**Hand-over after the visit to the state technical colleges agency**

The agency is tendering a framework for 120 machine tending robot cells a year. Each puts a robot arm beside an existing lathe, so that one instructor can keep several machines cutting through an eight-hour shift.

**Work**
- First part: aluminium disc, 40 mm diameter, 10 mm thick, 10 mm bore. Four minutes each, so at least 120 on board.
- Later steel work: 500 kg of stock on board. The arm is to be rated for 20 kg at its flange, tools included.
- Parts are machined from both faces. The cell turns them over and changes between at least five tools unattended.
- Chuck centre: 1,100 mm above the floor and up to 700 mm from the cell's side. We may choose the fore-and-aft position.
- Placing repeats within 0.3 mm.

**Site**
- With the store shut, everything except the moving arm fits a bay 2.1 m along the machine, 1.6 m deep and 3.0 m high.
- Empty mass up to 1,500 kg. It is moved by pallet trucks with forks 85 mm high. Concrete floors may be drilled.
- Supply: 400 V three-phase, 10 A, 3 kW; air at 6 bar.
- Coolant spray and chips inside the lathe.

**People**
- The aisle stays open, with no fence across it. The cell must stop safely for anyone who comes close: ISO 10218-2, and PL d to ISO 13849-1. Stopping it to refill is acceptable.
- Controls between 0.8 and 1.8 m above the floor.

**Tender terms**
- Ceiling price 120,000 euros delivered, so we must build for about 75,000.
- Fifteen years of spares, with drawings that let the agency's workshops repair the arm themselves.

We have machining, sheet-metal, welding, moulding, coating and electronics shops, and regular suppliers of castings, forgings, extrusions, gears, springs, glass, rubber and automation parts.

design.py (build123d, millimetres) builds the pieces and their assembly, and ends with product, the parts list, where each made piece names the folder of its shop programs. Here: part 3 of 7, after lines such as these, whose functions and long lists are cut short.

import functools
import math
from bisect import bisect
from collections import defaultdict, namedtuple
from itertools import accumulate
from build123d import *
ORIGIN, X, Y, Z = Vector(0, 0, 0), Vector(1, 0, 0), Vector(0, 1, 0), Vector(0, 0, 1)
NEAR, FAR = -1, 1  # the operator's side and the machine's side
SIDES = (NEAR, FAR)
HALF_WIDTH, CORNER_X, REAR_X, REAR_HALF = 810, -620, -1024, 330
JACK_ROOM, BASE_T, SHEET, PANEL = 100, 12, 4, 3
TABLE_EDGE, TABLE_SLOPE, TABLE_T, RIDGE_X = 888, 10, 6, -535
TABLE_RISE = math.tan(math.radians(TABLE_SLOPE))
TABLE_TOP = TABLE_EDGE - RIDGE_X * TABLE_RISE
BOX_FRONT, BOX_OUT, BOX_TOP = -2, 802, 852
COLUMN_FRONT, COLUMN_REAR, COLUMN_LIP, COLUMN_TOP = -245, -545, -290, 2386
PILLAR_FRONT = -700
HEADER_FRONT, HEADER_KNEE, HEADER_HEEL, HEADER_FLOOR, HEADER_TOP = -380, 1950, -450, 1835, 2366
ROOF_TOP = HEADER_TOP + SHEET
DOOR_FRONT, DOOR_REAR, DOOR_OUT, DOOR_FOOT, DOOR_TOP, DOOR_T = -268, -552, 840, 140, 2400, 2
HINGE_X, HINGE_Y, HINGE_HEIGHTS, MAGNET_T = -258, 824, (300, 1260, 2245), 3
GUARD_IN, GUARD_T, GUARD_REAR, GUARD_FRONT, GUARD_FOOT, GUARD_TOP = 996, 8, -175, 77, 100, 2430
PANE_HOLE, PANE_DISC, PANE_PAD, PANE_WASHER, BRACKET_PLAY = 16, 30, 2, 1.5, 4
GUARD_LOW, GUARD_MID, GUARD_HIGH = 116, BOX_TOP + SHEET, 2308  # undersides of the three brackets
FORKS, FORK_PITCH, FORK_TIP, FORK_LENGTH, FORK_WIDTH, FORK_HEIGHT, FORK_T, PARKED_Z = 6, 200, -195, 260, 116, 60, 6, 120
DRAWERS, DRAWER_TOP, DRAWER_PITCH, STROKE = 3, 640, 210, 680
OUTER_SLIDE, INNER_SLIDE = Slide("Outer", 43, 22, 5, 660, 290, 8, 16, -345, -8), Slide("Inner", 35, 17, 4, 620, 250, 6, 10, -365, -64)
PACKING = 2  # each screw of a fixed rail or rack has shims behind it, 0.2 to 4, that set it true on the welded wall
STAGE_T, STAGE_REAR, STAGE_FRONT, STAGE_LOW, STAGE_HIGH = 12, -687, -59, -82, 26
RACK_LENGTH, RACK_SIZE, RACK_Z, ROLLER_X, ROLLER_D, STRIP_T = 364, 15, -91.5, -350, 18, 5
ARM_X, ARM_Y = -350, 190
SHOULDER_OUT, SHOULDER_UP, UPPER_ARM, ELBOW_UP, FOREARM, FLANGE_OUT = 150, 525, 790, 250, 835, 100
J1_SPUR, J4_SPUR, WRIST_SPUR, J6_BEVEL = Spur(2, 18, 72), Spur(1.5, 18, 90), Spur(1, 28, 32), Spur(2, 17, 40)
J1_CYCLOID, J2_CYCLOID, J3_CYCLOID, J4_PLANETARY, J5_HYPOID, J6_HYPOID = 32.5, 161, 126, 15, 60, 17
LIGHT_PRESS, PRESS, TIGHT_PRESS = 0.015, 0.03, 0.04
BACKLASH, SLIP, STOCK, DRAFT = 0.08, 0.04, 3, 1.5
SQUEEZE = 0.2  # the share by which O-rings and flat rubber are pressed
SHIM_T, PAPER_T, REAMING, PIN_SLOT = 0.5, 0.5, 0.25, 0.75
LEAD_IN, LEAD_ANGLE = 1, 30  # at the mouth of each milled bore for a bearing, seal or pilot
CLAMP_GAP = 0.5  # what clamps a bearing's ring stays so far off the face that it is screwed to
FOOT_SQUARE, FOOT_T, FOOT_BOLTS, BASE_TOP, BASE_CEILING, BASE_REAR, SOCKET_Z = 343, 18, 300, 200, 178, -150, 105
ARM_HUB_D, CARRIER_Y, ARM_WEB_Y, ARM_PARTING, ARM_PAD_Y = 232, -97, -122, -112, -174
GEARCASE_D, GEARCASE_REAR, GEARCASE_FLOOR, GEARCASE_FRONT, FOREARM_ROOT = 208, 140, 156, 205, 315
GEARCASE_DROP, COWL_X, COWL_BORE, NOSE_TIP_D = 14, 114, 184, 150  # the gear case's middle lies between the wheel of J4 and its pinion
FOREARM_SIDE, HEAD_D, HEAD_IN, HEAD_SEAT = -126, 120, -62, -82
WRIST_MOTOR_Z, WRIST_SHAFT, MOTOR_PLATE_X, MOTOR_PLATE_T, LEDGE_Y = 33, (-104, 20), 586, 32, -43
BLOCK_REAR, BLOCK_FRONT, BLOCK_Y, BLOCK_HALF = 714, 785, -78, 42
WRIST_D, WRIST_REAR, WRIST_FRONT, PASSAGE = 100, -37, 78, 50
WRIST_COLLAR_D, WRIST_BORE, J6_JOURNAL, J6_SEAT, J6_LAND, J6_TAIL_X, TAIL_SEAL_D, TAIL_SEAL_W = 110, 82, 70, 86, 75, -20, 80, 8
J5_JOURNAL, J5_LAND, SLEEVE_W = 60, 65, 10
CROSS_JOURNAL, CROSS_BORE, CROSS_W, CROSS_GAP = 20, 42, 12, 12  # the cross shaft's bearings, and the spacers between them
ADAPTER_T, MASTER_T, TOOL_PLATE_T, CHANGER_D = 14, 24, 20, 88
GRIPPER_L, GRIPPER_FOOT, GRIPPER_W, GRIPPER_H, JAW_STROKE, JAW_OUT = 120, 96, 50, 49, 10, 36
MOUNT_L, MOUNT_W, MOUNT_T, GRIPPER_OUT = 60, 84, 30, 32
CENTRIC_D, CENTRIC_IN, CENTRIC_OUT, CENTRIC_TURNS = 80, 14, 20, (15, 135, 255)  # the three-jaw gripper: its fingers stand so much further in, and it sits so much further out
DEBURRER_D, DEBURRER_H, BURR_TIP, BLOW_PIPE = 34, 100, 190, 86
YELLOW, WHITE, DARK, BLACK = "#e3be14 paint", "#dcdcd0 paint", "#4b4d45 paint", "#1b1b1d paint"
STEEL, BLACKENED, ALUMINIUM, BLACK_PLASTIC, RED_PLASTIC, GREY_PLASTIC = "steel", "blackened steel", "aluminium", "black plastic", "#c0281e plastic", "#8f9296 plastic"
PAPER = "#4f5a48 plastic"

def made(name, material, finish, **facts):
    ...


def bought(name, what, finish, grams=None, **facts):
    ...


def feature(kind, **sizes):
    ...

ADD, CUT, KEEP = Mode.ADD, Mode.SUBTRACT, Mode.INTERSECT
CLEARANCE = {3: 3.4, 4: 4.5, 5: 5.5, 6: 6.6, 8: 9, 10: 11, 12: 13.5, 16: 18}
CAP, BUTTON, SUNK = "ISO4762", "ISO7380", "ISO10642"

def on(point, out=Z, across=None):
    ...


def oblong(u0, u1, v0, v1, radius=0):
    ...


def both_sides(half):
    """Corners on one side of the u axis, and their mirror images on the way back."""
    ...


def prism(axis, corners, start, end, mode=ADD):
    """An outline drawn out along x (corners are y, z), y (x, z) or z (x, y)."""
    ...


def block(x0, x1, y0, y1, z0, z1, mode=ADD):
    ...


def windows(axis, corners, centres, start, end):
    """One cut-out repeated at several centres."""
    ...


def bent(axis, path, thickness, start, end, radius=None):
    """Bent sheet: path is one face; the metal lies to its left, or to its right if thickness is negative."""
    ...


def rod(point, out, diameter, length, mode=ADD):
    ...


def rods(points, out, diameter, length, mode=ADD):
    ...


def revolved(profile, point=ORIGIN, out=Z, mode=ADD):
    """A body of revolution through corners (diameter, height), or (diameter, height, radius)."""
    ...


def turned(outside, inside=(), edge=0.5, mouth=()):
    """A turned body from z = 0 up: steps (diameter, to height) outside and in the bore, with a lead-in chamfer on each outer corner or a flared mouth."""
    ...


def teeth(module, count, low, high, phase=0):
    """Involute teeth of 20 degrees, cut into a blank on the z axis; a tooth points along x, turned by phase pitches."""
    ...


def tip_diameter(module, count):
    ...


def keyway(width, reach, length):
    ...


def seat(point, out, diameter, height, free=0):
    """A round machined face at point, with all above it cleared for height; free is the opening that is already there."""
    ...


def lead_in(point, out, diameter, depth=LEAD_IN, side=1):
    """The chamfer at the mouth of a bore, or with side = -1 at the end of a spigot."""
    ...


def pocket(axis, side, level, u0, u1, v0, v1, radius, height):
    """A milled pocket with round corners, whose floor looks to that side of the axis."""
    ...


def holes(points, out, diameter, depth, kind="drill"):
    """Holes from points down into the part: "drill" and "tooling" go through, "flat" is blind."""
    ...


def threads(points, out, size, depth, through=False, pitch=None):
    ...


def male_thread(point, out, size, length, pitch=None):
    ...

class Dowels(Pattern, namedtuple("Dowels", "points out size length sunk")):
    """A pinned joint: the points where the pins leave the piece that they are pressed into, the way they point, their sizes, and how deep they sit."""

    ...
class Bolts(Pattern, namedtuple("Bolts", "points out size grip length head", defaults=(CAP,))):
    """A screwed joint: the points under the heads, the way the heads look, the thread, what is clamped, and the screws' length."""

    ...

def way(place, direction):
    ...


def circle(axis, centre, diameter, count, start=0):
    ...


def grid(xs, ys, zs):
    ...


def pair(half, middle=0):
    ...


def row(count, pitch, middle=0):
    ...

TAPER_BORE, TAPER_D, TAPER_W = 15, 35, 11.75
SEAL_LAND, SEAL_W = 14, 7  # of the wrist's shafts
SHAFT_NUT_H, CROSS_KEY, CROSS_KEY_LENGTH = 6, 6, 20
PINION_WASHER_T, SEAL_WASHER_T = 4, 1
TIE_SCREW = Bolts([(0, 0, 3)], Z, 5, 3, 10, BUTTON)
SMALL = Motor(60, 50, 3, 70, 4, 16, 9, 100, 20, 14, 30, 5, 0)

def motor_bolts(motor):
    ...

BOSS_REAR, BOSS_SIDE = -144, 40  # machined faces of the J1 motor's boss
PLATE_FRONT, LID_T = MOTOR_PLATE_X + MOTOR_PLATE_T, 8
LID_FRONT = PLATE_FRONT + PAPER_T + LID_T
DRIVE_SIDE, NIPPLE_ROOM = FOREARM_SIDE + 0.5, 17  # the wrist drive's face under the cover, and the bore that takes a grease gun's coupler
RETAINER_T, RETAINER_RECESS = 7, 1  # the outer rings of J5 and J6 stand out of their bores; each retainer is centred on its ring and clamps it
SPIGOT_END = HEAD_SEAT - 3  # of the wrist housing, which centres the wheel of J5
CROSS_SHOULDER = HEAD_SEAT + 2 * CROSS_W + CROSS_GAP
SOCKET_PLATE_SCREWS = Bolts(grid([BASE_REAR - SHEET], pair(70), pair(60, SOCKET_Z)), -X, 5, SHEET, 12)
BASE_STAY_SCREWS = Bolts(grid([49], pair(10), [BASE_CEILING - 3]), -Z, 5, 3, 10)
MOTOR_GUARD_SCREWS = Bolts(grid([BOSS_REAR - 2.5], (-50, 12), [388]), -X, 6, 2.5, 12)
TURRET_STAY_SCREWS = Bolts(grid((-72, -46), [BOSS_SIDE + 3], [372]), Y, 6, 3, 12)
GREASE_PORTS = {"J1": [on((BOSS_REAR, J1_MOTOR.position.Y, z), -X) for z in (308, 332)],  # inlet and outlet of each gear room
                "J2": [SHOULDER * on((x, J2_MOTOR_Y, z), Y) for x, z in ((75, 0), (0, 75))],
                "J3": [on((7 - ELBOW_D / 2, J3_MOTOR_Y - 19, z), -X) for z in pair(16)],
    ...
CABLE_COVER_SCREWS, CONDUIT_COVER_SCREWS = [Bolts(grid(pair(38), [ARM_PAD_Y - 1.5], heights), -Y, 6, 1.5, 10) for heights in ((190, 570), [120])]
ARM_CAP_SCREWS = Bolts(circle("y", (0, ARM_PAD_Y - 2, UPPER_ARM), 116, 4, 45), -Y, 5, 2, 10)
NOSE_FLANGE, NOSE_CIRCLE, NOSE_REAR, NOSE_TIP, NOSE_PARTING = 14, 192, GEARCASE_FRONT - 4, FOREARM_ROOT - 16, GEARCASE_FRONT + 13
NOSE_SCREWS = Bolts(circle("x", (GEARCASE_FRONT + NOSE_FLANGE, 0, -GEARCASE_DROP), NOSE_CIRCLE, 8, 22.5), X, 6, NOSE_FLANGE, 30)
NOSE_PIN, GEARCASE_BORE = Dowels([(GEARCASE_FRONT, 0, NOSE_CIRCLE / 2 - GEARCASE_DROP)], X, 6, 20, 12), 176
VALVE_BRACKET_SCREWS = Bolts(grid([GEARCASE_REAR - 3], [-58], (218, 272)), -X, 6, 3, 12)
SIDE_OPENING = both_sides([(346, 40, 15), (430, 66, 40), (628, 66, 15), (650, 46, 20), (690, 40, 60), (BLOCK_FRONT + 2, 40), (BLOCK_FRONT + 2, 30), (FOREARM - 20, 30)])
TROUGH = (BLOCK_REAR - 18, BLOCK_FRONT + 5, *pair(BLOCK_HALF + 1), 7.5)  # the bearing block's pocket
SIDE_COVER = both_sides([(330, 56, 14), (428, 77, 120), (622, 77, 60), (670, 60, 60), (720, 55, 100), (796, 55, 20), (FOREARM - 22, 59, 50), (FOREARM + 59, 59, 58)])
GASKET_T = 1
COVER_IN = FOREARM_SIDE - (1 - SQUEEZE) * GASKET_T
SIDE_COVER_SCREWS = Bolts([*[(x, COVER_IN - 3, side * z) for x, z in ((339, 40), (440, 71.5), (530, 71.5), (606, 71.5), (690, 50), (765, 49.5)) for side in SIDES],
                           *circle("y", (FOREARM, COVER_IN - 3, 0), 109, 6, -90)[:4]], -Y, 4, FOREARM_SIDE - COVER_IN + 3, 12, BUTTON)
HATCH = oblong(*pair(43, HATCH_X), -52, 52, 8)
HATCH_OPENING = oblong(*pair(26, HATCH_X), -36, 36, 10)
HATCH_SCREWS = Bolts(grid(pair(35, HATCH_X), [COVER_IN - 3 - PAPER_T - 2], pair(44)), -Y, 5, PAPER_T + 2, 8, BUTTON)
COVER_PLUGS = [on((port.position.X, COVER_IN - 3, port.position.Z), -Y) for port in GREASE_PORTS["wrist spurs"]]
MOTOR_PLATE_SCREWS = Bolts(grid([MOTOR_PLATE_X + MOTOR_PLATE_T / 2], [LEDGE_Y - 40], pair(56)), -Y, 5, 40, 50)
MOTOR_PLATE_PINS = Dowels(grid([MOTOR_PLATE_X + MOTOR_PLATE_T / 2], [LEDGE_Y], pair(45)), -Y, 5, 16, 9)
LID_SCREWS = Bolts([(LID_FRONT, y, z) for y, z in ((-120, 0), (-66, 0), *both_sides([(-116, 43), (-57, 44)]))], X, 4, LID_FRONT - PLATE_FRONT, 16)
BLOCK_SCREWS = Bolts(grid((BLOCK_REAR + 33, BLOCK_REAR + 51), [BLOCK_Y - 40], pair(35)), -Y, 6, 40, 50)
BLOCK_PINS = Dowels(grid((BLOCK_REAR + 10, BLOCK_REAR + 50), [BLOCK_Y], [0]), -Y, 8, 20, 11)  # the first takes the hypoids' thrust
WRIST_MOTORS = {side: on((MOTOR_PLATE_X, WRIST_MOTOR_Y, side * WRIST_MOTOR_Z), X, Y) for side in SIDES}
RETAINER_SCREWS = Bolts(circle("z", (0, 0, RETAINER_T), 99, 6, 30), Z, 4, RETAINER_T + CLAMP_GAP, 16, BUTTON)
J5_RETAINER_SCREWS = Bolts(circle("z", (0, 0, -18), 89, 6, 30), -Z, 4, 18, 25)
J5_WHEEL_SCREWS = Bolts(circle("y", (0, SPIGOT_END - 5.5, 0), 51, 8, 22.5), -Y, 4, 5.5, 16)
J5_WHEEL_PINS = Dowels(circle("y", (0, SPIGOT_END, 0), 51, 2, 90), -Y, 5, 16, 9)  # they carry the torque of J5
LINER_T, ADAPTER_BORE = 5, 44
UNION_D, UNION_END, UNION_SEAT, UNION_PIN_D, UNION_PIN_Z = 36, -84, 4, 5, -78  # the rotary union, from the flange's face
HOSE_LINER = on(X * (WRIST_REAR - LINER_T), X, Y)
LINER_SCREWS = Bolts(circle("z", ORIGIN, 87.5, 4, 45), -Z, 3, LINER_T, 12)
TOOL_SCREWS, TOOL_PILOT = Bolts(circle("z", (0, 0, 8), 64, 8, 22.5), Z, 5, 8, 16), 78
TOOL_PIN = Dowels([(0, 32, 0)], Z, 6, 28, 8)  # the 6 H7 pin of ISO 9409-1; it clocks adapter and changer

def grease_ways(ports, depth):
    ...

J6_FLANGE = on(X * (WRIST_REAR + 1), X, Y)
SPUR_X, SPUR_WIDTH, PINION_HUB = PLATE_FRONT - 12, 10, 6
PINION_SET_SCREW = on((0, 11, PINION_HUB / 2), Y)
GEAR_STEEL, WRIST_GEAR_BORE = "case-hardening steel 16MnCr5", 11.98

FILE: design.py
@made("Nose gasket", "card", PAPER)
def make_nose_gasket():
    """Oiled gasket paper, as are the other thin gaskets."""
    with BuildPart() as part:
        revolved(oblong(GEARCASE_BORE + 0.5, GEARCASE_D - 1, GEARCASE_FRONT, GEARCASE_FRONT + PAPER_T), Z * -GEARCASE_DROP, X)
        NOSE_SCREWS.clear(below=NOSE_FLANGE - PAPER_T)
        holes(NOSE_PIN.points, -X, CLEARANCE[NOSE_PIN.size], PAPER_T)
    return part.part


@made("Wrist pinion", GEAR_STEEL, STEEL)
def make_wrist_pinion():
    length = PINION_HUB + SPUR_WIDTH
    with BuildPart() as part:
        turned([(22, PINION_HUB), (tip_diameter(WRIST_SPUR.module, WRIST_SPUR.pinion), length)], [(SMALL.shaft, length)], edge=0.3)
        keyway(SMALL.key, SMALL.shaft / 2 + 2.3, length)
        threads([PINION_SET_SCREW.position], Y, 3, 4.5, through=True)
        teeth(WRIST_SPUR.module, WRIST_SPUR.pinion, PINION_HUB, length)
    return part.part


@made("Wrist gear", GEAR_STEEL, STEEL)
def make_wrist_gear():
    with BuildPart() as part:
        turned([(15.5, 2), (tip_diameter(WRIST_SPUR.module, WRIST_SPUR.wheel), 2 + SPUR_WIDTH)], [(WRIST_GEAR_BORE, 2 + SPUR_WIDTH)], edge=0.3)
        teeth(WRIST_SPUR.module, WRIST_SPUR.wheel, 2, 2 + SPUR_WIDTH)
    return part.part


GEAR_ROOM_X = SPUR_X - 2
DRIVE_SHAFT_X, HYPOID_TAIL, STUB_D, STUB_LENGTH = GEAR_ROOM_X - 6, BLOCK_REAR - 4, 10, 15
TAPER_X = (BLOCK_REAR + SEAL_W + SHAFT_NUT_H + 0.5, BLOCK_FRONT - TAPER_W)  # back to back
BEVEL_TOE, BEVEL_STUB, BEVEL_HUB = 30, 14, 13  # the pinion's small end from the axis of J6, its bore and its length
CROSS_SHAFT, CROSS_LENGTH, CROSS_SEAT = on(Y * -BEVEL_TOE, -Y, X), 82, 18
CROSS_KEY_PLACE = on((CROSS_SEAT / 2 - 3.5, 0, CROSS_LENGTH - 15), X, Z)  # DIN 6885 keyseat
CROSS_SCREW = Bolts([Z * (CROSS_LENGTH + 1 + PINION_WASHER_T)], Z, 6, 1 + PINION_WASHER_T, 16)


@made("Drive shaft", "alloy steel 42CrMo4", STEEL)
def make_drive_shaft():
    """It only carries the motor's torque to the hypoid pinion, into whose tail it is pressed."""
    steps = [(12.01, SPUR_X + SPUR_WIDTH), (SEAL_LAND, LID_FRONT + 3), (15, HYPOID_TAIL), (STUB_D + 0.02, HYPOID_TAIL + STUB_LENGTH)]
    with BuildPart() as part:
        turned([(d, x - DRIVE_SHAFT_X) for d, x in steps], edge=0.3)
    return part.part


@made("Cross shaft", "steel C45", STEEL)
def make_cross_shaft():
    """It carries the drive of J6 along the axis of J5, in two angular contact bearings back to back. The end screw clamps the keyed hypoid wheel and the inner rings.
    The shim at its collar sets the bevel pinion's mounting distance, the one between the bearings their preload, and the outer one the hypoid wheel's backlash."""
    key, collar, journal = CROSS_KEY_PLACE.position, *[-y - SHIM_T - BEVEL_TOE for y in (CROSS_SHOULDER, HEAD_SEAT)]
    with BuildPart() as part:
        turned([(BEVEL_STUB + TIGHT_PRESS, BEVEL_HUB), (25, collar), (CROSS_JOURNAL + 0.01, journal), (CROSS_SEAT - 0.01, CROSS_LENGTH)], edge=0.3)
        pocket("x", 1, key.X, *pair(CROSS_KEY / 2), *pair(CROSS_KEY_LENGTH / 2, key.Z), CROSS_KEY / 2, CROSS_SEAT / 2 - key.X)
        CROSS_SCREW.tap()
    return part.part

@made("Inner spacer", "steel C45", STEEL)
def make_inner_spacer():
    with BuildPart() as part:
        turned([(26, CROSS_GAP - SHIM_T)], [(CROSS_JOURNAL + 0.1, CROSS_GAP - SHIM_T)], edge=0.3)
    return part.part


@made("Outer spacer", "steel C45", STEEL)
def make_outer_spacer():
    with BuildPart() as part:
        turned([(CROSS_BORE - 0.1, CROSS_GAP)], [(35, CROSS_GAP)], edge=0.3)
    return part.part


@made("Seal sleeve", "stainless steel 420", "stainless steel")
def make_seal_sleeve():
    """Hardened and plunge ground. It is shrunk on the wrist's spigot: the lip of the J5 seal runs on it, and the inner rings of J5 bear on its end."""
    with BuildPart() as part:
        turned([(J5_LAND, SLEEVE_W)], [(J5_JOURNAL - TIGHT_PRESS, SLEEVE_W)])
    return part.part


def retainer(across, bearing_d, land):
    turned([(across - 1, RETAINER_T)], [(bearing_d + SLIP, RETAINER_RECESS), (land + 8, RETAINER_T)], edge=0.3)


@made("J5 retainer", "steel C45", BLACKENED)
def make_j5_retainer():
    with BuildPart() as part:
        retainer(WRIST_D, 78, J5_LAND)
        J5_RETAINER_SCREWS.tap(through=RETAINER_T)
    return part.part


@made("J6 retainer", "steel C45", BLACKENED)
def make_j6_retainer():
    with BuildPart() as part:
        retainer(WRIST_COLLAR_D, J6_SEAT, J6_LAND)
        RETAINER_SCREWS.clear(depth=RETAINER_T)
    return part.part


@made("Tool flange", "steel C45", BLACKENED)
def make_tool_flange():
    steps = [(55.01, J6_TAIL_X), (57.5, 18), (59 + 2 * PRESS, WRIST_FRONT - 8 + CLAMP_GAP), (J6_JOURNAL + 0.01, WRIST_FRONT), (J6_LAND, WRIST_FRONT + RETAINER_T), (TOOL_PILOT - SLIP, FLANGE_OUT)]
    tail = J6_FLANGE.position.X
    face = Pos(0, 0, FLANGE_OUT - tail)
    with BuildPart() as part:
        turned([(d, x - tail) for d, x in steps], [(PASSAGE, FLANGE_OUT - tail)])
        TOOL_SCREWS.at(face).tap()
        TOOL_PIN.at(face).seat()
    return part.part


@made("Hose liner", "acetal (POM)", BLACK_PLASTIC)
def make_hose_liner():
    """It keeps the hoses off the turning flange, and its slot holds the rotary union's stator by its cross pin. The hoses slide over its flared mouth when the wrist bends."""
    pin, bore, half = FLANGE_OUT + UNION_PIN_Z - HOSE_LINER.position.X, UNION_D + 1, UNION_PIN_D / 2 + 0.05
    length = pin + 6
    with BuildPart() as part:
        turned([(94, LINER_T), (PASSAGE - 2, length)], [(bore, length)], edge=1, mouth=[(bore + 6, 0), (bore, 6)])
        pocket("z", 1, pin - 4, *pair(PASSAGE / 2 + 3), *pair(half), 2.5, length - pin + 4)
        LINER_SCREWS.clear()
    return part.part


SHAFT_LINES = {side: Vector(0, WRIST_SHAFT[0], side * WRIST_SHAFT[1]) for side in SIDES}
WHEEL_ROOMS = [*[(line, 36) for line in SHAFT_LINES.values()], (Y * WRIST_SHAFT[0], 16)]
PINION_ROOMS = [(motor.position - X * MOTOR_PLATE_X, 32) for motor in WRIST_MOTORS.values()]
LID = both_sides([(DRIVE_SIDE, 50, 10), (-94, 56, 20), (-51, 56, 10)])


@made("Motor plate", "aluminium 6061-T6", ALUMINIUM)
def make_motor_plate():
    """It carries the motors of J5 and J6 and the rear bearings of their shafts, and is the grease-filled case of their spur gears."""
    recess = SMALL.pilot_h + 2 * (1 - SQUEEZE)  # an O-ring lies under each motor's pilot
    with BuildPart() as part:
        prism("x", both_sides([(DRIVE_SIDE, 64), (LEDGE_Y - 2, 64), (LEDGE_Y, 62)]), MOTOR_PLATE_X, PLATE_FRONT)
        for line, diameter in PINION_ROOMS:
            seat(line + X * MOTOR_PLATE_X, X, diameter, MOTOR_PLATE_T)
        for line, diameter in WHEEL_ROOMS:
            seat(line + X * GEAR_ROOM_X, X, diameter, PLATE_FRONT - GEAR_ROOM_X)
        for side, motor in WRIST_MOTORS.items():
            seat(motor.position + X * recess, -X, SMALL.pilot, recess, free=32)
            lead_in(motor.position, -X, SMALL.pilot, LEAD_IN / 2)
            motor_bolts(SMALL).at(motor).tap()
            seat(SHAFT_LINES[side] + X * (DRIVE_SHAFT_X - 1), X, 24 - LIGHT_PRESS, GEAR_ROOM_X - DRIVE_SHAFT_X + 1)
            lead_in(SHAFT_LINES[side] + X * GEAR_ROOM_X, X, 24 - LIGHT_PRESS)
        for port in GREASE_PORTS["wrist spurs"]:
            seat(port.position, -Y, NIPPLE_ROOM, port.position.Y - DRIVE_SIDE)
        grease_ways(GREASE_PORTS["wrist spurs"], 28)
        LID_SCREWS.tap()
        MOTOR_PLATE_SCREWS.clear(sunk=LEDGE_Y - MOTOR_PLATE_SCREWS.grip - DRIVE_SIDE, from_behind=True)
        MOTOR_PLATE_PINS.receive_slotted(Z)
    return part.part


@made("Gear lid", "aluminium 6061-T6", ALUMINIUM)
def make_gear_lid():
    with BuildPart() as part:
        prism("x", LID, LID_FRONT - LID_T, LID_FRONT)
        for line in SHAFT_LINES.values():
            seat(line + X * (LID_FRONT - LID_T - 0.5), X, 20, LID_T + 0.5)
            seat(line + X * (LID_FRONT - SEAL_W), X, 24, SEAL_W, free=20)
            lead_in(line + X * LID_FRONT, X, 24)
        LID_SCREWS.clear(depth=LID_T)
    return part.part


@made("Lid gasket", "card", PAPER)
def make_lid_gasket():
    with BuildPart() as part:
        prism("x", LID, PLATE_FRONT, PLATE_FRONT + PAPER_T)
        for line, diameter in PINION_ROOMS + WHEEL_ROOMS:
            rod(line + X * PLATE_FRONT, X, diameter, PAPER_T, CUT)
        LID_SCREWS.clear(below=LID_T)
    return part.part


@made("Bearing block", "aluminium 6061-T6", ALUMINIUM)
def make_bearing_block():
    """Each hypoid pinion runs in it on two tapered roller bearings. The nut sets their preload, and the shim under the pinion's collar its mounting distance."""
    rear_cup, front_cup = TAPER_X[0] + TAPER_W, TAPER_X[1]
    with BuildPart() as part:
        prism("y", oblong(BLOCK_REAR, BLOCK_FRONT, *pair(BLOCK_HALF), 1), DRIVE_SIDE, BLOCK_Y)
        for line in SHAFT_LINES.values():
            for face, cup, out in ((BLOCK_REAR, rear_cup, -X), (BLOCK_FRONT, front_cup, X)):
                seat(line + X * cup - out * 1.5, out, 29, abs(face - cup) + 1.5)
                seat(line + X * cup, out, TAPER_D - PRESS, abs(face - cup), free=29)
                lead_in(line + X * face, out, TAPER_D - PRESS)
            holes([line + X * (front_cup - 1.5)], X, 20, front_cup - rear_cup - 3)
        BLOCK_SCREWS.clear(sunk=BLOCK_Y - BLOCK_SCREWS.grip - DRIVE_SIDE)
        BLOCK_PINS.receive_slotted(X)
    return part.part


# Lapped gear sets of the wrist, cut by a gear maker on blanks of these sizes; their teeth are not drawn
J5_SET, J6_SET = f"hypoid reducer gear set {J5_HYPOID}:1", f"hypoid reducer gear set {J6_HYPOID}:1"
BEVEL_SET = f"spiral bevel reducer gear set {J6_BEVEL.wheel}:{J6_BEVEL.pinion}, module {J6_BEVEL.module}, face 11, case-hardened"
BEVEL_RATIO, BEVEL_HEEL = J6_BEVEL.wheel / J6_BEVEL.pinion, J6_BEVEL.module * J6_BEVEL.wheel / 2
PITCH_LINE = [(reach / BEVEL_RATIO, reach) for reach in (BEVEL_TOE, BEVEL_HEEL)]  # the pinion's and the wheel's pitch radius at each end of the teeth


def hypoid_pinion(tip):
    """Case-hardened, in one piece with its shank. It is drawn along the forearm, to its tip."""
    collar, thread = BLOCK_FRONT + SHIM_T, TAPER_X[0] - SHAFT_NUT_H - 0.5
    with BuildPart() as part:
        revolved([(STUB_D, HYPOID_TAIL), (SEAL_LAND - 1, HYPOID_TAIL), (SEAL_LAND, HYPOID_TAIL + 1.5), (SEAL_LAND, thread), (TAPER_BORE, thread), (TAPER_BORE, collar), (20, collar),
                  (20, collar + 2.5), (14, collar + 2.5, 1.5), (14, tip - 12), (15.8, tip - 12), (15.8, tip - 2), (13, tip), (0, tip),
                  (0, HYPOID_TAIL + STUB_LENGTH + 1), (STUB_D, HYPOID_TAIL + STUB_LENGTH + 1)], ORIGIN, X)
        male_thread(X * thread, -X, TAPER_BORE, SHAFT_NUT_H + 2.5, pitch=1)
    return part.part


@bought("J5 hypoid pinion", J5_SET, STEEL, 120)
def make_j5_hypoid_pinion():
    return hypoid_pinion(FOREARM - 33)


@bought("J6 hypoid pinion", J6_SET, STEEL, 140)
def make_j6_hypoid_pinion():
    return hypoid_pinion(FOREARM - 18)


@bought("J5 hypoid wheel", J5_SET, STEEL, 420)
def make_j5_hypoid_wheel():
    """Its recess is centred on the wrist's spigot. Over a shim each, its rim clamps the inner rings of J5, and its collar holds the cross shaft's outer rings."""
    floor = HEAD_SEAT - SPIGOT_END + CLAMP_GAP
    with BuildPart() as part:
        revolved([(36, SHIM_T), (41.5, SHIM_T), (41.5, floor), (60.02, floor), (60.02, SHIM_T), (65, SHIM_T), (65, 4), (96, 4), (96, 14), (76, 14), (74, 12.5), (36, 12.5)], Y * HEAD_SEAT, -Y)
        J5_WHEEL_SCREWS.clear(sunk=4)
        J5_WHEEL_PINS.receive(through=10)
        J5_WHEEL_PINS.relieve(through=10, both=True)
    return part.part


@bought("J6 hypoid wheel", J6_SET, STEEL, 280)
def make_j6_hypoid_wheel():
    with BuildPart() as part:
        revolved([(CROSS_SEAT, SHIM_T), (26, SHIM_T), (32, 4), (32, 31, 2), (50, 31), (52, 30), (72, 30), (72, 37), (23, 37), (23, 31), (CROSS_SEAT, 31)], Y * HEAD_SEAT, -Y)
        block(0, CROSS_SEAT / 2 + 2.8, HEAD_SEAT - 31, HEAD_SEAT, *pair(CROSS_KEY / 2), CUT)
    return part.part


@bought("J6 bevel pinion", BEVEL_SET, STEEL, 50)
def make_j6_bevel_pinion():
    back = BEVEL_TOE + BEVEL_HUB
    with BuildPart() as part:
        revolved([(BEVEL_STUB, BEVEL_TOE), *[(2 * small - BACKLASH, large) for small, large in PITCH_LINE], (28, BEVEL_HEEL + 1.3), (28, back), (BEVEL_STUB, back)], ORIGIN, -Y)
    return part.part


@bought("J6 bevel wheel", BEVEL_SET, STEEL, 260)
def make_j6_bevel_wheel():
    """Its sleeve is shrunk on the tool flange, and holds the inner ring of J6."""
    end, rim = WRIST_FRONT - 8, 2 * BEVEL_HEEL
    with BuildPart() as part:
        revolved([(59, 14), *[(2 * large, small + BACKLASH) for small, large in PITCH_LINE], (rim, 25), (65, 30), (65, end - 8), (J6_LAND - 1, end - 3), (J6_LAND - 1, end),
                  (61, end), (59, end - 2)], ORIGIN, X)
    return part.part


# Covers and brackets of the arm


BASE_SOCKET = on((BASE_REAR - SHEET, 0, SOCKET_Z - 18), -X, Y)
Bulkhead = namedtuple("Bulkhead", "cutout screws")  # EN 175301-801: sizes 24B and 10B
BULKHEAD_FLANGE = 4.5  # with its gasket
ARM_BULKHEAD, MACHINE_BULKHEAD = [Bulkhead(cutout, Bolts(grid(pair(pitch / 2), pair(16), [BULKHEAD_FLANGE]), Z, 4, BULKHEAD_FLANGE, 8)) for cutout, pitch in ((108, 130), (60, 83))]
BATTERY_BOX = on((BASE_REAR - SHEET, 0, SOCKET_Z + 46), -X, Y)
BATTERY_SCREWS = Bolts(grid(pair(48), [16], [4]), Z, 4, 4, 8)


@made("Socket plate", "mild steel S235", DARK)
def make_socket_plate():
    with BuildPart() as part:
        prism("x", oblong(-80, 80, *pair(70, SOCKET_Z), 6), BASE_REAR - SHEET, BASE_REAR)
        prism("x", oblong(*pair(ARM_BULKHEAD.cutout / 2), *pair(17.5, BASE_SOCKET.position.Z), 3), BASE_REAR - SHEET, BASE_REAR, CUT)
        holes([BATTERY_BOX.position], -X, 18, SHEET)
        SOCKET_PLATE_SCREWS.clear()
        ARM_BULKHEAD.screws.at(BASE_SOCKET).tap(through=SHEET)
        BATTERY_SCREWS.at(BATTERY_BOX).tap(through=SHEET)
    return part.part


def bulkhead(size):
    half = size.screws.points[-1].X
    with BuildPart() as part:
        prism("z", oblong(*pair(half + 5), *pair(21.5), 4), 0, BULKHEAD_FLANGE)
        prism("z", oblong(*pair(half - 5), *pair(21.5), 4), BULKHEAD_FLANGE, 26)
        prism("z", oblong(*pair(size.cutout / 2 - 1), *pair(17), 3), -8, 0)
        size.screws.clear()
    return part.part


@bought("Bulkhead socket", "heavy-duty modular bulkhead socket, size 24B, six places: motor double module 20 x 500 V 16 A, brake module 12 x 10 A, "
        "two signal modules of 25, pneumatic module of 2", "#7d8085 paint", 420)
def make_bulkhead_socket():
    return bulkhead(ARM_BULKHEAD)


@bought("Machine socket", "heavy-duty bulkhead socket, size 10B, 42 contacts 250 V 10 A", "#7d8085 paint", 220)
def make_machine_socket():
    return bulkhead(MACHINE_BULKHEAD)


@bought("Battery box", "encoder battery box 6 V with cells", "#3c3e38 plastic", 260)
def make_battery_box():
    with BuildPart() as part:
        prism("z", oblong(-54, 54, -22, 22, 4), 0, 4)
        prism("z", oblong(-42, 42, -22, 22, 4), 4, 32)
        BATTERY_SCREWS.clear()
    return part.part


BASE_STAY_X, BASE_TIE_Z, TURRET_STAY_X, TURRET_TIE_Z, GUARD_SIDE = 28, 142, -18, 540, -76
GUARD_TIE, GUARD_TIE_SCREW = on((-96, GUARD_SIDE, 388), -Y, X.rotate(Axis.Y, 24)), TIE_SCREW._replace(length=8)  # the shoulder's loop of conduit starts here
BASE_TIE, TURRET_TIE = on((BASE_STAY_X, 0, BASE_TIE_Z), -X, Z), on((TURRET_STAY_X, 0, TURRET_TIE_Z), X, Z)


@made("Base stay", "mild steel S235", "zinc steel")
def make_base_stay():
    """It holds the harness under the axis of J1"""
    with BuildPart() as part:
        bent("y", [(58, BASE_CEILING), (BASE_STAY_X, BASE_CEILING), (BASE_STAY_X, BASE_TIE_Z - 14)], 3, -18, 18)
        TIE_SCREW.at(BASE_TIE).pierce(3)
        BASE_STAY_SCREWS.clear()
    return part.part


@made("Turret stay", "mild steel S235", YELLOW)
def make_turret_stay():
    with BuildPart() as part:
        bent("z", [(TURRET_STAY_X, -18), (TURRET_STAY_X, BOSS_SIDE + 3), (-84, BOSS_SIDE + 3)], 3, 360, TURRET_TIE_Z + 14)
        prism("y", [(-90, 388), (TURRET_STAY_X - 20, 420, 10), (TURRET_STAY_X - 20, TURRET_TIE_Z + 20), (-90, TURRET_TIE_Z + 20)], BOSS_SIDE, BOSS_SIDE + 3, CUT)
        TIE_SCREW.at(TURRET_TIE).pierce(3)
        TURRET_STAY_SCREWS.clear()
    return part.part


@made("Motor guard", "mild steel S235", YELLOW)
def make_motor_guard():
    with BuildPart() as part:
        bent("z", [(BOSS_REAR - 2.5, 26), (BOSS_REAR - 2.5, GUARD_SIDE), (-130, GUARD_SIDE)], 2.5, 374, 402)
        prism("y", [(-134, 374), (-30, 374, 6), (-30, 445, 10), (15, 490, 6), (15, 537, 6), (-108, 537, 10), (-134, 460, 20)], GUARD_SIDE, GUARD_SIDE + 2.5)
        prism("y", oblong(-92, -48, 412, 456, 4), GUARD_SIDE, GUARD_SIDE + 2.5, CUT)
        MOTOR_GUARD_SCREWS.clear()
        GUARD_TIE_SCREW.at(GUARD_TIE).pierce(2.5)
    return part.part


COVER_SEAM = 140


def arm_cover(start, end, screws):
    crown = ARM_PAD_Y - 38
    with BuildPart() as part:
        bent("z", [(47, ARM_PAD_Y), (27, ARM_PAD_Y), (19, crown), (-19, crown), (-27, ARM_PAD_Y), (-47, ARM_PAD_Y)], 1.5, start, end, radius=2)
        screws.clear()
    return part.part


@made("Cable cover", "steel DC01", YELLOW)
def make_cable_cover():
    return arm_cover(COVER_SEAM + 1, 680, CABLE_COVER_SCREWS)


@made("Conduit cover", "steel DC01", YELLOW)
def make_conduit_cover():
    return arm_cover(92, COVER_SEAM - 1, CONDUIT_COVER_SCREWS)


@made("Arm cap", "steel DC01", YELLOW)
def make_arm_cap():
    with BuildPart() as part:
        rod((0, ARM_PAD_Y, UPPER_ARM), -Y, 134, 2)
        ARM_CAP_SCREWS.clear()
    return part.part


@made("Forearm cover", "aluminium 5052-H32", YELLOW)
def make_forearm_cover():
    with BuildPart() as part:
        prism("y", SIDE_COVER, COVER_IN - 3, COVER_IN)
        prism("y", HATCH_OPENING, COVER_IN - 3, COVER_IN, CUT)
        SIDE_COVER_SCREWS.clear(depth=3)
        HATCH_SCREWS.pierce(3)
        holes([plug.position for plug in COVER_PLUGS], -Y, NIPPLE_ROOM + 1, 3)
    return part.part


@bought("Cover plug", "push-in sealing plug for an 18 mm hole", "#e3be14 plastic", 1, material="PA6")
def make_cover_plug():
    hole = NIPPLE_ROOM + 1
    with BuildPart() as part:
        revolved([(0, 0), (hole - 3, 0), (hole - 3, -4), (hole - 0.6, -4), (hole + 0.6, -3), (hole, -3), (hole, 0), (hole + 3, 0), (hole + 1, 1), (0, 1)])
    return part.part


@made("Forearm hatch", "aluminium 5052-H32", YELLOW)
def make_forearm_hatch():
    face = HATCH_SCREWS.points[0].Y
    with BuildPart() as part:
        prism("y", HATCH, face, face + 2)
        HATCH_SCREWS.clear(depth=2)
    return part.part


@made("Hatch gasket", "card", PAPER)
def make_hatch_gasket():
    span = (COVER_IN - 3 - PAPER_T, COVER_IN - 3)
    with BuildPart() as part:
        prism("y", HATCH, *span)
        prism("y", HATCH_OPENING, *span, CUT)
        HATCH_SCREWS.clear(below=2)
    return part.part


@made("Forearm gasket", "rubber NBR", "black rubber")
def make_forearm_gasket():
    with BuildPart() as part:
        prism("y", SIDE_COVER, FOREARM_SIDE - GASKET_T, FOREARM_SIDE)
        for opening in (SIDE_OPENING, oblong(*TROUGH)):
            prism("y", opening, FOREARM_SIDE - GASKET_T, FOREARM_SIDE, CUT)
        rod((FOREARM, FOREARM_SIDE, 0), -Y, 97, GASKET_T, CUT)
        SIDE_COVER_SCREWS.clear(below=SIDE_COVER_SCREWS.grip - GASKET_T)
    return part.part


@made("Trough seal", "foam", "black rubber")
def make_trough_seal():
    """Closed-cell foam on the bearing block; the trough squeezes its free rim by more than half. It shuts the gap round the block, whose shafts have lip seals"""
    with BuildPart() as part:
        prism("x", oblong(COVER_IN - 1.5, BLOCK_Y + 1.5, *pair(TROUGH[3] + 1.5), 1), BLOCK_REAR - 6, BLOCK_REAR)
        holes([line + X * BLOCK_REAR for line in SHAFT_LINES.values()], X, 26, 6)
    return part.part


VALVE_Y = -37
VALVE_TIE = on((-28, VALVE_Y + 3, ELBOW_UP), Y, X)
VALVE_SOCKET, VALVE_PORTS = ((33, 42, 26), Y), ((-51, 0, 17.5), -X)
VALVES = on((52, VALVE_Y, 222), -Y, X)
VALVE_SCREWS = Bolts(grid(pair(58), [0], [6]), Z, 5, 6, 12)


@made("Valve bracket", "mild steel S235", YELLOW)
def make_valve_bracket():
    with BuildPart() as part:
        bent("z", [(GEARCASE_REAR, -72), (GEARCASE_REAR, VALVE_Y + 3), (-42, VALVE_Y + 3)], 3, 204, 286)
        prism("y", [(-50, 274), (60, 274, 10), (100, 314), (-50, 314)], VALVE_Y - 1, VALVE_Y + 4, CUT)
        TIE_SCREW.at(VALVE_TIE).pierce(3)
        VALVE_BRACKET_SCREWS.clear()
        VALVE_SCREWS.at(VALVES).pierce(3)
    return part.part


@bought("Valve terminal", "valve terminal, four 5/2 solenoid valves 24 V 1 W, 8 bar, with pilot-operated check valves for grippers and clamps", "#c9cbc6 plastic", 700)
def make_valve_terminal():
    with BuildPart() as part:
        block(-64, 64, -42, 42, 0, 6)
        block(-51, 51, -42, 42, 6, 20)
        prism("x", [(-42, 20), (42, 20), (42, 40, 6), (-42, 40, 6)], 16, 51)
        with Locations(*[(x, 0, 29) for x in row(4, 16, -18)]):
            Box(14, 80, 18)
        windows("z", oblong(-7, 7, -0.3, 0.3), [(x, y) for x in row(4, 16, -18) for y in pair(22)], 37.5, 38)  # seams between valves and coils
        rods(grid(row(4, 16, -18), pair(32), [38]), -Z, 3.5, 1, CUT)  # hand overrides
        rods([*grid(row(4, 16, -18), pair(15), [38]), *grid((21, 46), pair(30), [40])], Z, 5, 1.2)  # screw heads
        prism("z", oblong(25, 42, -24, 16, 1), 39.4, 40, CUT)
        rods(grid([51], row(4, 18), [13]), -X, 8, 1, CUT)  # blanked ports
        VALVE_SCREWS.clear()
    return part.part


# The tool: z runs out of the flange

MASTER_FACE = ADAPTER_T + MASTER_T
MASTER_SCREWS = Bolts(circle("z", (0, 0, ADAPTER_T + 17), 72, 4, 45), Z, 6, 17, 30)
CHANGER_PINS = grid([0], pair(32), [0])  # they clock the tool and carry the torque of J6
CONTACT_BLOCK, CONTACT_H = oblong(-16, 16, CHANGER_D / 2 - 6, CHANGER_D / 2 + 12, 4), 9
GROOVE_D, GROOVE_FLATS, GROOVE_Z, CRADLE_T, CRADLE_PLAY = 80, 76, 10, 6, 0.3  # the tool plate's groove, by which it hangs in the rack
TOOL_PLATE_SCREWS = Bolts(grid(pair(30), pair(9.5), [6]), -Z, 5, TOOL_PLATE_T - 6, 25)
MOUNT_PINS = Dowels(grid(pair(12), [0], [TOOL_PLATE_T]), -Z, 4, 12, 7)
GRIPPER_PINS = Dowels(grid([0], pair(19), [0]), Z, 4, 12, 7)
GRIPPERS = {side: on((0, side * MOUNT_T / 2, TOOL_PLATE_T + GRIPPER_OUT), Y * side, X) for side in SIDES}
JAW_NAMES = {NEAR: "lower", FAR: "upper"}
GRIPPER_SCREWS = Bolts([(20, 19, 30), (-20, -19, 30)], Z, 5, 30, 40)
GRIPPER_SIDE_SCREWS = Bolts(grid(pair(40), [GRIPPER_W / 2], [14]), Y, 5, GRIPPER_W, 60)
# Mouths of the air ways from the changer to each gripper
AIR_WAYS, HOSE_PITCH = (-35, -26, 26, 35), 7
HOSE_PORTS = [x for x in row(5, HOSE_PITCH) if x]  # the fifth, in the middle, works the lock
PORT_OUT = 24
AIR_INLETS = [on((x, 0, TOOL_PLATE_T), -Z) for x in AIR_WAYS]
AIR_OUTLETS = [on((x, math.copysign(MOUNT_T / 2, x), TOOL_PLATE_T + PORT_OUT), Y * x) for x in AIR_WAYS]
BLOW_PORT = AIR_OUTLETS[2]  # on a single tool the third way feeds the blow pipe, and the fourth is shut
JAW_TOP, FINGER_T, FINGER_H, TIP_T = GRIPPER_H + 3, 20, 40, 6
FINGER_IN = JAW_OUT - 8
FINGER_SCREWS = Bolts(grid((JAW_OUT + 7, JAW_OUT + 16), [0], [JAW_TOP + 8]), Z, 4, 8, 16)
TIP_SCREWS = Bolts(grid([FINGER_IN - 2], pair(5), [JAW_TOP + FINGER_H - 11]), -X, 3, 2, 8)
CHANGER = "ball-lock tool changer 25 kg, locked by spring, with two locating pins, four sealed air ways, contact block, lock switch 24 V and tool-stand interlock valve"
PLUNGER_Y, PLUNGER_W, PLUNGER_L, PLUNGER_RAMP = (-59, -45), 8, 22, 13  # the interlock valve's plunger, with a ramp of 45 degrees on its outer side
UNION = "rotary union with slip ring, on ball bearings: five air ways 8 bar, five circuits 24 V 2 A, flange with face seals and plug"
UNION_PEGS = [((0, y, ADAPTER_T - 3), d) for y, d in ((13, 8), (-15, 4))]  # the union's plug and driving pin, in the changer's back
GRIPPER = "two-jaw parallel gripper size 100 with pneumatic cylinder and jaw switch, 660 N at 6 bar"
CENTRIC = "three-jaw centric gripper size 80 with pneumatic cylinder and jaw switch, 1000 N at 6 bar"


@made("Changer adapter", "aluminium 6061-T6", "black anodised aluminium")
def make_changer_adapter():
    """Its recess takes the flange's spigot. Its bore takes the changer's, which holds the rotary union's flange down on the shoulder."""
    lift = Pos(0, 0, 4)
    with BuildPart() as part:
        turned([(CHANGER_D, ADAPTER_T + 4)], [(TOOL_PILOT, 4), (ADAPTER_BORE, UNION_SEAT + 4), (PASSAGE, ADAPTER_T + 4)])
        TOOL_SCREWS.at(lift).clear(sunk=ADAPTER_T - TOOL_SCREWS.grip)
        MASTER_SCREWS.at(lift).tap(through=ADAPTER_T)
        TOOL_PIN.at(lift).receive(through=ADAPTER_T)
    return part.part


@bought("Union rotor", UNION, STEEL, 170)
def make_union_rotor():
    """It turns with the tool, so that J6 twists neither hoses nor cable. The ways and rings inside the union are not drawn"""
    with BuildPart() as part:
        revolved([(0, UNION_END + 14), (18, UNION_END + 14), (18, -12), (26, -12), (26, -4), (18, -4), (18, UNION_SEAT), (PASSAGE - SLIP, UNION_SEAT),
                  (PASSAGE - SLIP, ADAPTER_T - 3), (0, ADAPTER_T - 3)])
        for point, diameter in UNION_PEGS:
            rod(point, Z, diameter - SLIP, 5)
    return part.part


@bought("Union stator", UNION, ALUMINIUM, 160)
def make_union_stator():
    with BuildPart() as part:
        revolved([(0, UNION_END), (UNION_D - 2, UNION_END), (UNION_D, UNION_END + 1), (UNION_D, UNION_SEAT - 1), (18.1, UNION_SEAT - 1), (18.1, -3.95), (26.1, -3.95),
                  (26.1, -12.05), (18.1, -12.05), (18.1, UNION_END + 13), (0, UNION_END + 13)])
        rod((0.5 - ADAPTER_BORE / 2, 0, UNION_PIN_Z), X, UNION_PIN_D, ADAPTER_BORE - 1)
    return part.part


@bought("Changer master", CHANGER, BLACK, 480)
def make_changer_master():
    """The air that unlocks it passes a plunger valve, which only a cradle's face pushes open: away from the rack no output can drop the tool.
    The plunger's ramp rides up the cradle's edge as a tool is lowered, and the valve is open before the balls reach a parked tool's plate."""
    face = MASTER_FACE
    with BuildPart() as part:
        revolved([(0, ADAPTER_T - 3), (PASSAGE - SLIP, ADAPTER_T - 3), (PASSAGE - SLIP, ADAPTER_T), (CHANGER_D, ADAPTER_T), (CHANGER_D, face - 2), (CHANGER_D - 4, face),
                  (40, face), (40, face + 9), (36, face + 11), (0, face + 11)])
        with Locations(*circle("z", Z * (face + 5.5), 34.4, 6)):  # locking balls
            Sphere(3.5, rotation=(0, 0, 30))
        for pin in CHANGER_PINS:
            revolved([(0, face), (6, face), (6, face + 4), (3, face + 8), (0, face + 8)], pin)
        prism("z", CONTACT_BLOCK, face - CONTACT_H, face)
        prism("z", oblong(-10, 10, -60, -38, 3), ADAPTER_T + 2, face)  # the interlock valve
        (outer, inner), tip = PLUNGER_Y, face + PLUNGER_L
        prism("x", [(outer, face), (inner, face), (inner, tip), (outer + PLUNGER_RAMP, tip), (outer, tip - PLUNGER_RAMP)], *pair(PLUNGER_W / 2))
        for point, diameter in UNION_PEGS:
            rod(point, Z, diameter, 6, CUT)
        for hose, port in zip(HOSE_PORTS, AIR_WAYS):
            start, end = Vector(hose, 0, ADAPTER_T + 1), Vector(port, 0, face - 3)
            rod(start - Z * 4, Z, 3, 5, CUT)
            rod(start, end - start, 3.2, (end - start).length, CUT)
            rod(end - Z, Z, 3, 4, CUT)
        MASTER_SCREWS.clear(sunk=MASTER_T - MASTER_SCREWS.grip)
        TOOL_PIN.receive(beyond=ADAPTER_T)
    return part.part


@bought("Changer tool plate", CHANGER, "#77787a paint", 320)
def make_changer_tool_plate():
    with BuildPart() as part:
        revolved([(40, 0), (CHANGER_D - 4, 0), (CHANGER_D, 2), (CHANGER_D, TOOL_PLATE_T), (0, TOOL_PLATE_T), (0, 12), (42, 12), (42, 4.2), (40, 3.2)])
        groove = (GROOVE_Z, GROOVE_Z + CRADLE_T + CRADLE_PLAY)
        revolved(oblong(GROOVE_D, CHANGER_D + 2, *groove), mode=CUT)
        windows("z", oblong(-5, 5, -20, 20), [(x, 0) for x in pair(GROOVE_FLATS / 2 + 5)], *groove)
        prism("z", CONTACT_BLOCK, 0, CONTACT_H)
        rods(CHANGER_PINS, Z, 6.02, 8.5, CUT)
        holes(grid(AIR_WAYS, [0], [0]), -Z, 3, TOOL_PLATE_T)
        TOOL_PLATE_SCREWS.clear(sunk=6)
        MOUNT_PINS.receive()
    return part.part


def sealed_ports(sides, further=0):
    return [*AIR_INLETS, *[Pos(0, 0, further) * port for port in AIR_OUTLETS[:2 * len(sides)]]]


def tool_mount(sides, ways, further=0, bore=3):
    """The block between the tool plate and what the tool carries on those sides, with so many air ways."""
    shift = Pos(0, 0, further)
    prism("y", oblong(*pair(MOUNT_W / 2), TOOL_PLATE_T, TOOL_PLATE_T + MOUNT_L + further, 3), *pair(MOUNT_T / 2))
    for side in sides:
        GRIPPER_SCREWS.at(shift * GRIPPERS[side]).tap()
        GRIPPER_PINS.at(shift * GRIPPERS[side]).seat()
    TOOL_PLATE_SCREWS.tap()
    MOUNT_PINS.seat()
    for port in sealed_ports(sides, further):
        holes([port.position], way(port, Z), 7, (1 - SQUEEZE) * 1.5, "flat")
    for inlet, outlet in zip(AIR_INLETS[:ways], AIR_OUTLETS):
        holes([inlet.position], -Z, bore, PORT_OUT + further + 2, "flat")
        holes([(shift * outlet).position], way(outlet, Z), 3, MOUNT_T / 2 + 2.5, "flat")


@made("Gripper mount", "aluminium 6061-T6", "black anodised aluminium")
def make_gripper_mount():
    with BuildPart() as part:
        tool_mount(SIDES, 4)
    return part.part


@made("Centric mount", "aluminium 6061-T6", "black anodised aluminium")
def make_centric_mount():
    with BuildPart() as part:
        tool_mount(SIDES, 4, CENTRIC_OUT, bore=4)
    return part.part


@made("Single mount", "aluminium 6061-T6", "black anodised aluminium")
def make_single_mount():
    with BuildPart() as part:
        tool_mount([NEAR], 3)
        threads([BLOW_PORT.position], Y, 8, 8)
    return part.part


@bought("Blow pipe", "blow-off nozzle with rigid pipe 10 x 86, M8 with thread seal, 6 bar", "#77787a paint", 35)
def make_blow_pipe():
    with BuildPart() as part:
        revolved([(0, -6), (8, -6), (8, 0), (10, 0), (10, BLOW_PIPE - 18), (13, BLOW_PIPE - 18), (13, BLOW_PIPE - 8), (6, BLOW_PIPE), (0, BLOW_PIPE)])
        with BuildSketch():
            RegularPolygon(6.5, 6, major_radius=False)
        extrude(amount=8)
        rod(Z * -6, Z, 3, BLOW_PIPE + 6, CUT)
        male_thread(ORIGIN, Z, 8, 6)
    return part.part

@bought("Deburring spindle", "compliant pneumatic deburring spindle 5 bar, 100 l/min, 30000 rpm, with foot, collet and carbide burr", "#2b2c2a paint", 700)
def make_deburring_spindle():
    """One air way drives it, the other sets how hard it presses. Case, rotor and burr are drawn as one"""
    foot, nose = GRIPPER_SCREWS.grip, DEBURRER_H + 36
    with BuildPart() as part:
        prism("z", oblong(*pair(MOUNT_W / 2), *pair(GRIPPER_W / 2), 16), 0, foot)
        revolved([(0, foot), (DEBURRER_D - 4, foot), (DEBURRER_D - 4, foot + 14), (DEBURRER_D, foot + 16), (DEBURRER_D, DEBURRER_H - 4), (20, DEBURRER_H + 6), (16, nose),
                  (12, nose), (12, nose + 14), (6, nose + 16), (6, BURR_TIP - 18), (10, BURR_TIP - 16), (3, BURR_TIP), (0, BURR_TIP)])
        GRIPPER_SCREWS.clear()
        GRIPPER_PINS.receive()
    return part.part


@bought("Centric gripper body", CENTRIC, "#4a4636 paint", 640)
def make_centric_body():
    with BuildPart() as guide:
        prism("x", [(-7.05, 31.95), (7.05, 31.95), (7.05, 40.05), (5.05, 40.05), (5.05, GRIPPER_H), (-5.05, GRIPPER_H), (-5.05, 40.05), (-7.05, 40.05)], 10, CENTRIC_D)
        prism("y", [(-32, GRIPPER_H), (-32, 28), (-CENTRIC_D / 2 - 2, 20), (-CENTRIC_D / 2 - 2, GRIPPER_H)], *pair(CENTRIC_D / 2))
    with BuildPart() as part:
        revolved([(0, 0), (CENTRIC_D, 0), (CENTRIC_D, GRIPPER_H - 2), (CENTRIC_D - 4, GRIPPER_H), (0, GRIPPER_H)])
        add([guide.part.rotate(Axis.Z, turn) for turn in CENTRIC_TURNS], mode=CUT)
        GRIPPER_SCREWS.clear(sunk=GRIPPER_H - GRIPPER_SCREWS.grip)
        GRIPPER_PINS.receive()
    return part.part


@bought("Centric gripper jaw", CENTRIC, STEEL, 50)
def make_centric_jaw():
    with BuildPart() as part:
        prism("x", [(-7, 32), (7, 32), (7, 40), (5, 40), (5, JAW_TOP), (-5, JAW_TOP), (-5, 40), (-7, 40)], JAW_OUT - 10, JAW_OUT + 21)
        FINGER_SCREWS.tap()
    return part.part


@bought("Gripper body", GRIPPER, "#383832 paint", 690)
def make_gripper_body():
    with BuildPart() as part:
        half = [(GRIPPER_FOOT / 2, 0), (GRIPPER_FOOT / 2, 20), (GRIPPER_L / 2, 26), (GRIPPER_L / 2, GRIPPER_H)]
        prism("y", [*half, *[(-x, z) for x, z in reversed(half)]], *pair(GRIPPER_W / 2))
        for side in SIDES:  # the guides are narrower than the cylinder
            for end in SIDES:
                prism("z", [(end * x, side * y) for x, y in ((28, GRIPPER_W / 2), (36, 17), (GRIPPER_L / 2, 17), (GRIPPER_L / 2, GRIPPER_W / 2))], 20, GRIPPER_H, CUT)
        for side in SIDES:
            slot = [(-11.05, 31.95), (11.05, 31.95), (11.05, 40.05), (8.05, 40.05), (8.05, GRIPPER_H), (-8.05, GRIPPER_H), (-8.05, 40.05), (-11.05, 40.05)]
            prism("x", slot, side * (JAW_OUT - 20 - JAW_STROKE), side * (JAW_OUT + 21), CUT)
        GRIPPER_SCREWS.clear(sunk=GRIPPER_H - GRIPPER_SCREWS.grip)
        GRIPPER_SIDE_SCREWS.clear()
        GRIPPER_PINS.receive()
    return part.part


@bought("Gripper jaw", GRIPPER, STEEL, 60)
def make_gripper_jaw():
    with BuildPart() as part:
        prism("x", [(-11, 32), (11, 32), (11, 40), (8, 40), (8, JAW_TOP), (-8, JAW_TOP), (-8, 40), (-11, 40)], JAW_OUT - 20, JAW_OUT + 21)
        FINGER_SCREWS.tap()
    return part.part


@made("Finger", "aluminium 6061-T6", "black anodised aluminium")
def make_finger():
    with BuildPart() as part:
        prism("y", [(FINGER_IN, JAW_TOP), (JAW_OUT + 22, JAW_TOP), (JAW_OUT + 22, JAW_TOP + 8), (FINGER_IN + 8, JAW_TOP + 8), (FINGER_IN + 8, JAW_TOP + FINGER_H),
                    (FINGER_IN, JAW_TOP + FINGER_H)], *pair(FINGER_T / 2))
        feature("angle", wall=8, corner=Vector(FINGER_IN, 0, JAW_TOP))
        FINGER_SCREWS.clear()
        TIP_SCREWS.tap(through=8)
    return part.part


@made("Finger tip", "PA6", "#d8d4c4 plastic")
def make_finger_tip():
    with BuildPart() as part:
        prism("x", oblong(*pair(FINGER_T / 2), JAW_TOP + FINGER_H - 22, JAW_TOP + FINGER_H, 2), FINGER_IN - TIP_T, FINGER_IN)
        holes([p - X * (TIP_T - TIP_SCREWS.grip) for p in TIP_SCREWS.points], -X, 6.5, TIP_T - TIP_SCREWS.grip, "flat")
        TIP_SCREWS.clear()
    return part.part


# The welded frame. Its origin is on the floor, under the middle of the table's front edge.

S235, SHEET_STEEL = "mild steel S235", "steel DC01"
ARM_PLATE_SQUARE, ARM_PLATE_T, ARM_PLATE_SKIM, ARM_PLATE_PROUD = 346, 25, 1, 1
ARM_FOOT = Pos(ARM_X, ARM_Y, TABLE_EDGE - ARM_X * TABLE_RISE) * Rot(0, TABLE_SLOPE, 0) * Pos(0, 0, ARM_PLATE_PROUD)
ARM_PLATE_UNDER, TABLE_UNDER = ARM_PLATE_SKIM - ARM_PLATE_T, TABLE_TOP - TABLE_T
BED_SQUARE, BED_T, BED_BAR, BED_SHIM = 400, 15, 18, 1
BED_TOP = ARM_PLATE_UNDER - BED_SHIM
ARM_PLATE_SCREWS = Bolts(grid([*pair(25, -110), *pair(25, 110)], pair(120), [BED_TOP + 12]), Z, 12, 12, 25)  # over the beams
LEVELS = [DRAWER_TOP - k * DRAWER_PITCH for k in range(DRAWERS)]
TURNED_ROUND = Rot(0, 0, 180)
RAIL_SCREWS = {size: Bolts(grid(row(8, 84), [0], [size.web]), Z, size.screw, size.web + behind, size.screw_length, SUNK) for size, behind in ((OUTER_SLIDE, PACKING), (INNER_SLIDE, 0))}
BUFFER_SCREWS = {size: Bolts(grid([size.rail / 2 + 3], pair(size.width / 2 - 4), [4]), X, 4, 3, 12) for size in RAIL_SCREWS}
SLIDER_SCREWS = {size: Bolts(grid([*row(3, 36, -72), *row(3, 36, 72)], [0], [size.height + STAGE_T]), Z, size.screw, STAGE_T, 20, BUTTON) for size in RAIL_SCREWS}
SLIDER_PINS = {size: Dowels(grid(pair(90), [0], [size.height]), -Z, size.screw, 20, STAGE_T) for size in RAIL_SCREWS}  # they take the open drawer's moment
MOVING_RACK_SCREWS, FIXED_RACK_SCREWS = [Bolts(grid(row(3, 140), [0], [-STRIP_T]), -Z, 5, STRIP_T, 12, head) for head in (BUTTON, SUNK)]
STRIP_SCREWS = Bolts(grid(pair(100), [RACK_SIZE], [0]), Z, 6, STRIP_T + PACKING, 16, BUTTON)
FLOOR_PLATE_T, FOOT_PAD_T, PAD_WASHER_T = 15, 8, 2.5
ANCHORS = grid(pair(52), pair(57), [FLOOR_PLATE_T])
PAD_SCREWS = Bolts(grid(pair(50), [0], [FLOOR_PLATE_T + FOOT_PAD_T + PAD_WASHER_T]), Z, 12, FOOT_PAD_T + PAD_WASHER_T, 25)
SPINDLE_SCREWS = Bolts(grid(pair(27), pair(27), [-8]), -Z, 5, 8, 14)
HINGES = [on((HINGE_X, -HINGE_Y, height), -Y, X) for height in HINGE_HEIGHTS]
FAR_COVER_SCREWS = [Bolts(grid([COLUMN_FRONT + DOOR_T], [HALF_WIDTH - 18], row(3, 680, 1620)), X, 4, DOOR_T, 6, BUTTON),
                    Bolts(grid([DOOR_REAR - 17], [HALF_WIDTH + DOOR_T], row(4, 680, 1280)), Y, 4, DOOR_T, 6, BUTTON)]
HINGE_POST_SCREWS = Bolts(grid([-20], pair(18), [-10]), Z, 5, 4, 10, BUTTON)
HINGE_LEAF_SCREWS = Bolts(grid([DOOR_FRONT - DOOR_T - HINGE_X], pair(8), [4]), -X, 4, DOOR_T, 6, BUTTON)
FORK_SCREWS = Bolts(grid((20 - FORK_LENGTH, 52 - FORK_LENGTH), [0], [FORK_T]), Z, 6, FORK_T, 16)
CRADLE_SCREWS = Bolts(grid([CRADLE_T], row(3, 36), [44]), X, 5, CRADLE_T, 12, BUTTON)
FORK_PLACES = [Pos(FORK_TIP, y, ROOF_TOP) for y in row(FORKS, FORK_PITCH)]
COVER_SCREWS = Bolts(grid([REAR_X - 8], pair(REAR_HALF - 24), row(5, 530, 1240)), -X, 6, 2, 8, BUTTON)
PLATE_X, PLATE_RAILS = PILLAR_FRONT - SHEET - 12, (1130, 1730)
PLATE_SCREWS = Bolts(grid([PLATE_X - SHEET], pair(270), PLATE_RAILS), -X, 6, SHEET, 12)
CONTROLLER = Pos(-650, 0, HEADER_FLOOR + SHEET)
CONTROLLER_SCREWS = Bolts(grid(pair(130), pair(250), [6]), Z, 6, 6, 16)
LOW_BRACKET_SCREWS = Bolts(grid((-215, -105), [-BOX_OUT - SHEET], [GUARD_LOW + 32]), -Y, 6, SHEET, 12, BUTTON)
MID_BRACKET_SCREWS = Bolts(grid((-210, -60), [-742], [GUARD_MID + SHEET]), Z, 6, SHEET, 12, BUTTON)
HIGH_BRACKET_SCREWS = Bolts(grid([COLUMN_FRONT + SHEET], (-782, -738), [GUARD_HIGH + 36]), X, 6, SHEET, 12, BUTTON)
PANE_GRIP = GUARD_T + 2 * PANE_PAD + PANE_WASHER
PANE_SCREWS = [Bolts(grid(xs, [-GUARD_IN - PANE_GRIP], [z]), -Y, 6, PANE_GRIP, 25, BUTTON)
               for xs, z in (((-130, 40), GUARD_LOW + 30), ((-125, -30), GUARD_MID - 26), ((-125, -35), GUARD_HIGH + 30))]
# A pane shuts each rear corner, from the rear column to the side column's flange; the main switch and the air unit stay outside it
CORNER_FROM, CORNER_TO, CORNER_PANE_W, CORNER_PANE_H, PANE_LUG_H, PANE_LUG_T = (-730, REAR_HALF), (CORNER_X + 6, HALF_WIDTH - SHEET), 480, 845, 52, 8
CORNER_HALF = (HEADER_FLOOR - TABLE_TOP) / 2
CORNER_SCREWS = Bolts(grid(pair(150), pair(390), [PANE_GRIP - PANE_PAD - GUARD_T / 2]), Z, 6, PANE_GRIP, 20, BUTTON)
SCANNER_Z = 150
SCANNER = Pos(78, -764, SCANNER_Z) * Rot(0, 0, -45)
SCANNER_BRACKET_SCREWS = Bolts(grid([BOX_FRONT + PANEL], (-772, -726), [SCANNER_Z + 26]), X, 6, PANEL, 12, BUTTON)
SCANNER_SCREWS = Bolts(grid([-20], pair(30), [PANEL]), Z, 5, PANEL, 10, BUTTON)
SCANNER_WAY = (-740, 131)
STATION_Y, SHELF_Z = -704, 826
STATION_SCREWS = Bolts(grid([BOX_FRONT + SHEET], [-750], (620, 720, 810)), X, 6, SHEET, 12)
RAMP_FOOT, RAMP_Y, RAMP_LENGTH, RAMP_WIDTH, RAMP_ANGLE, VEE_T = 168, -656, 165, 56, 40, 5
CENTRING_SCREWS = Bolts(grid([192], pair(14, RAMP_Y), [SHELF_Z + SHEET]), Z, 6, SHEET, 12, BUTTON)
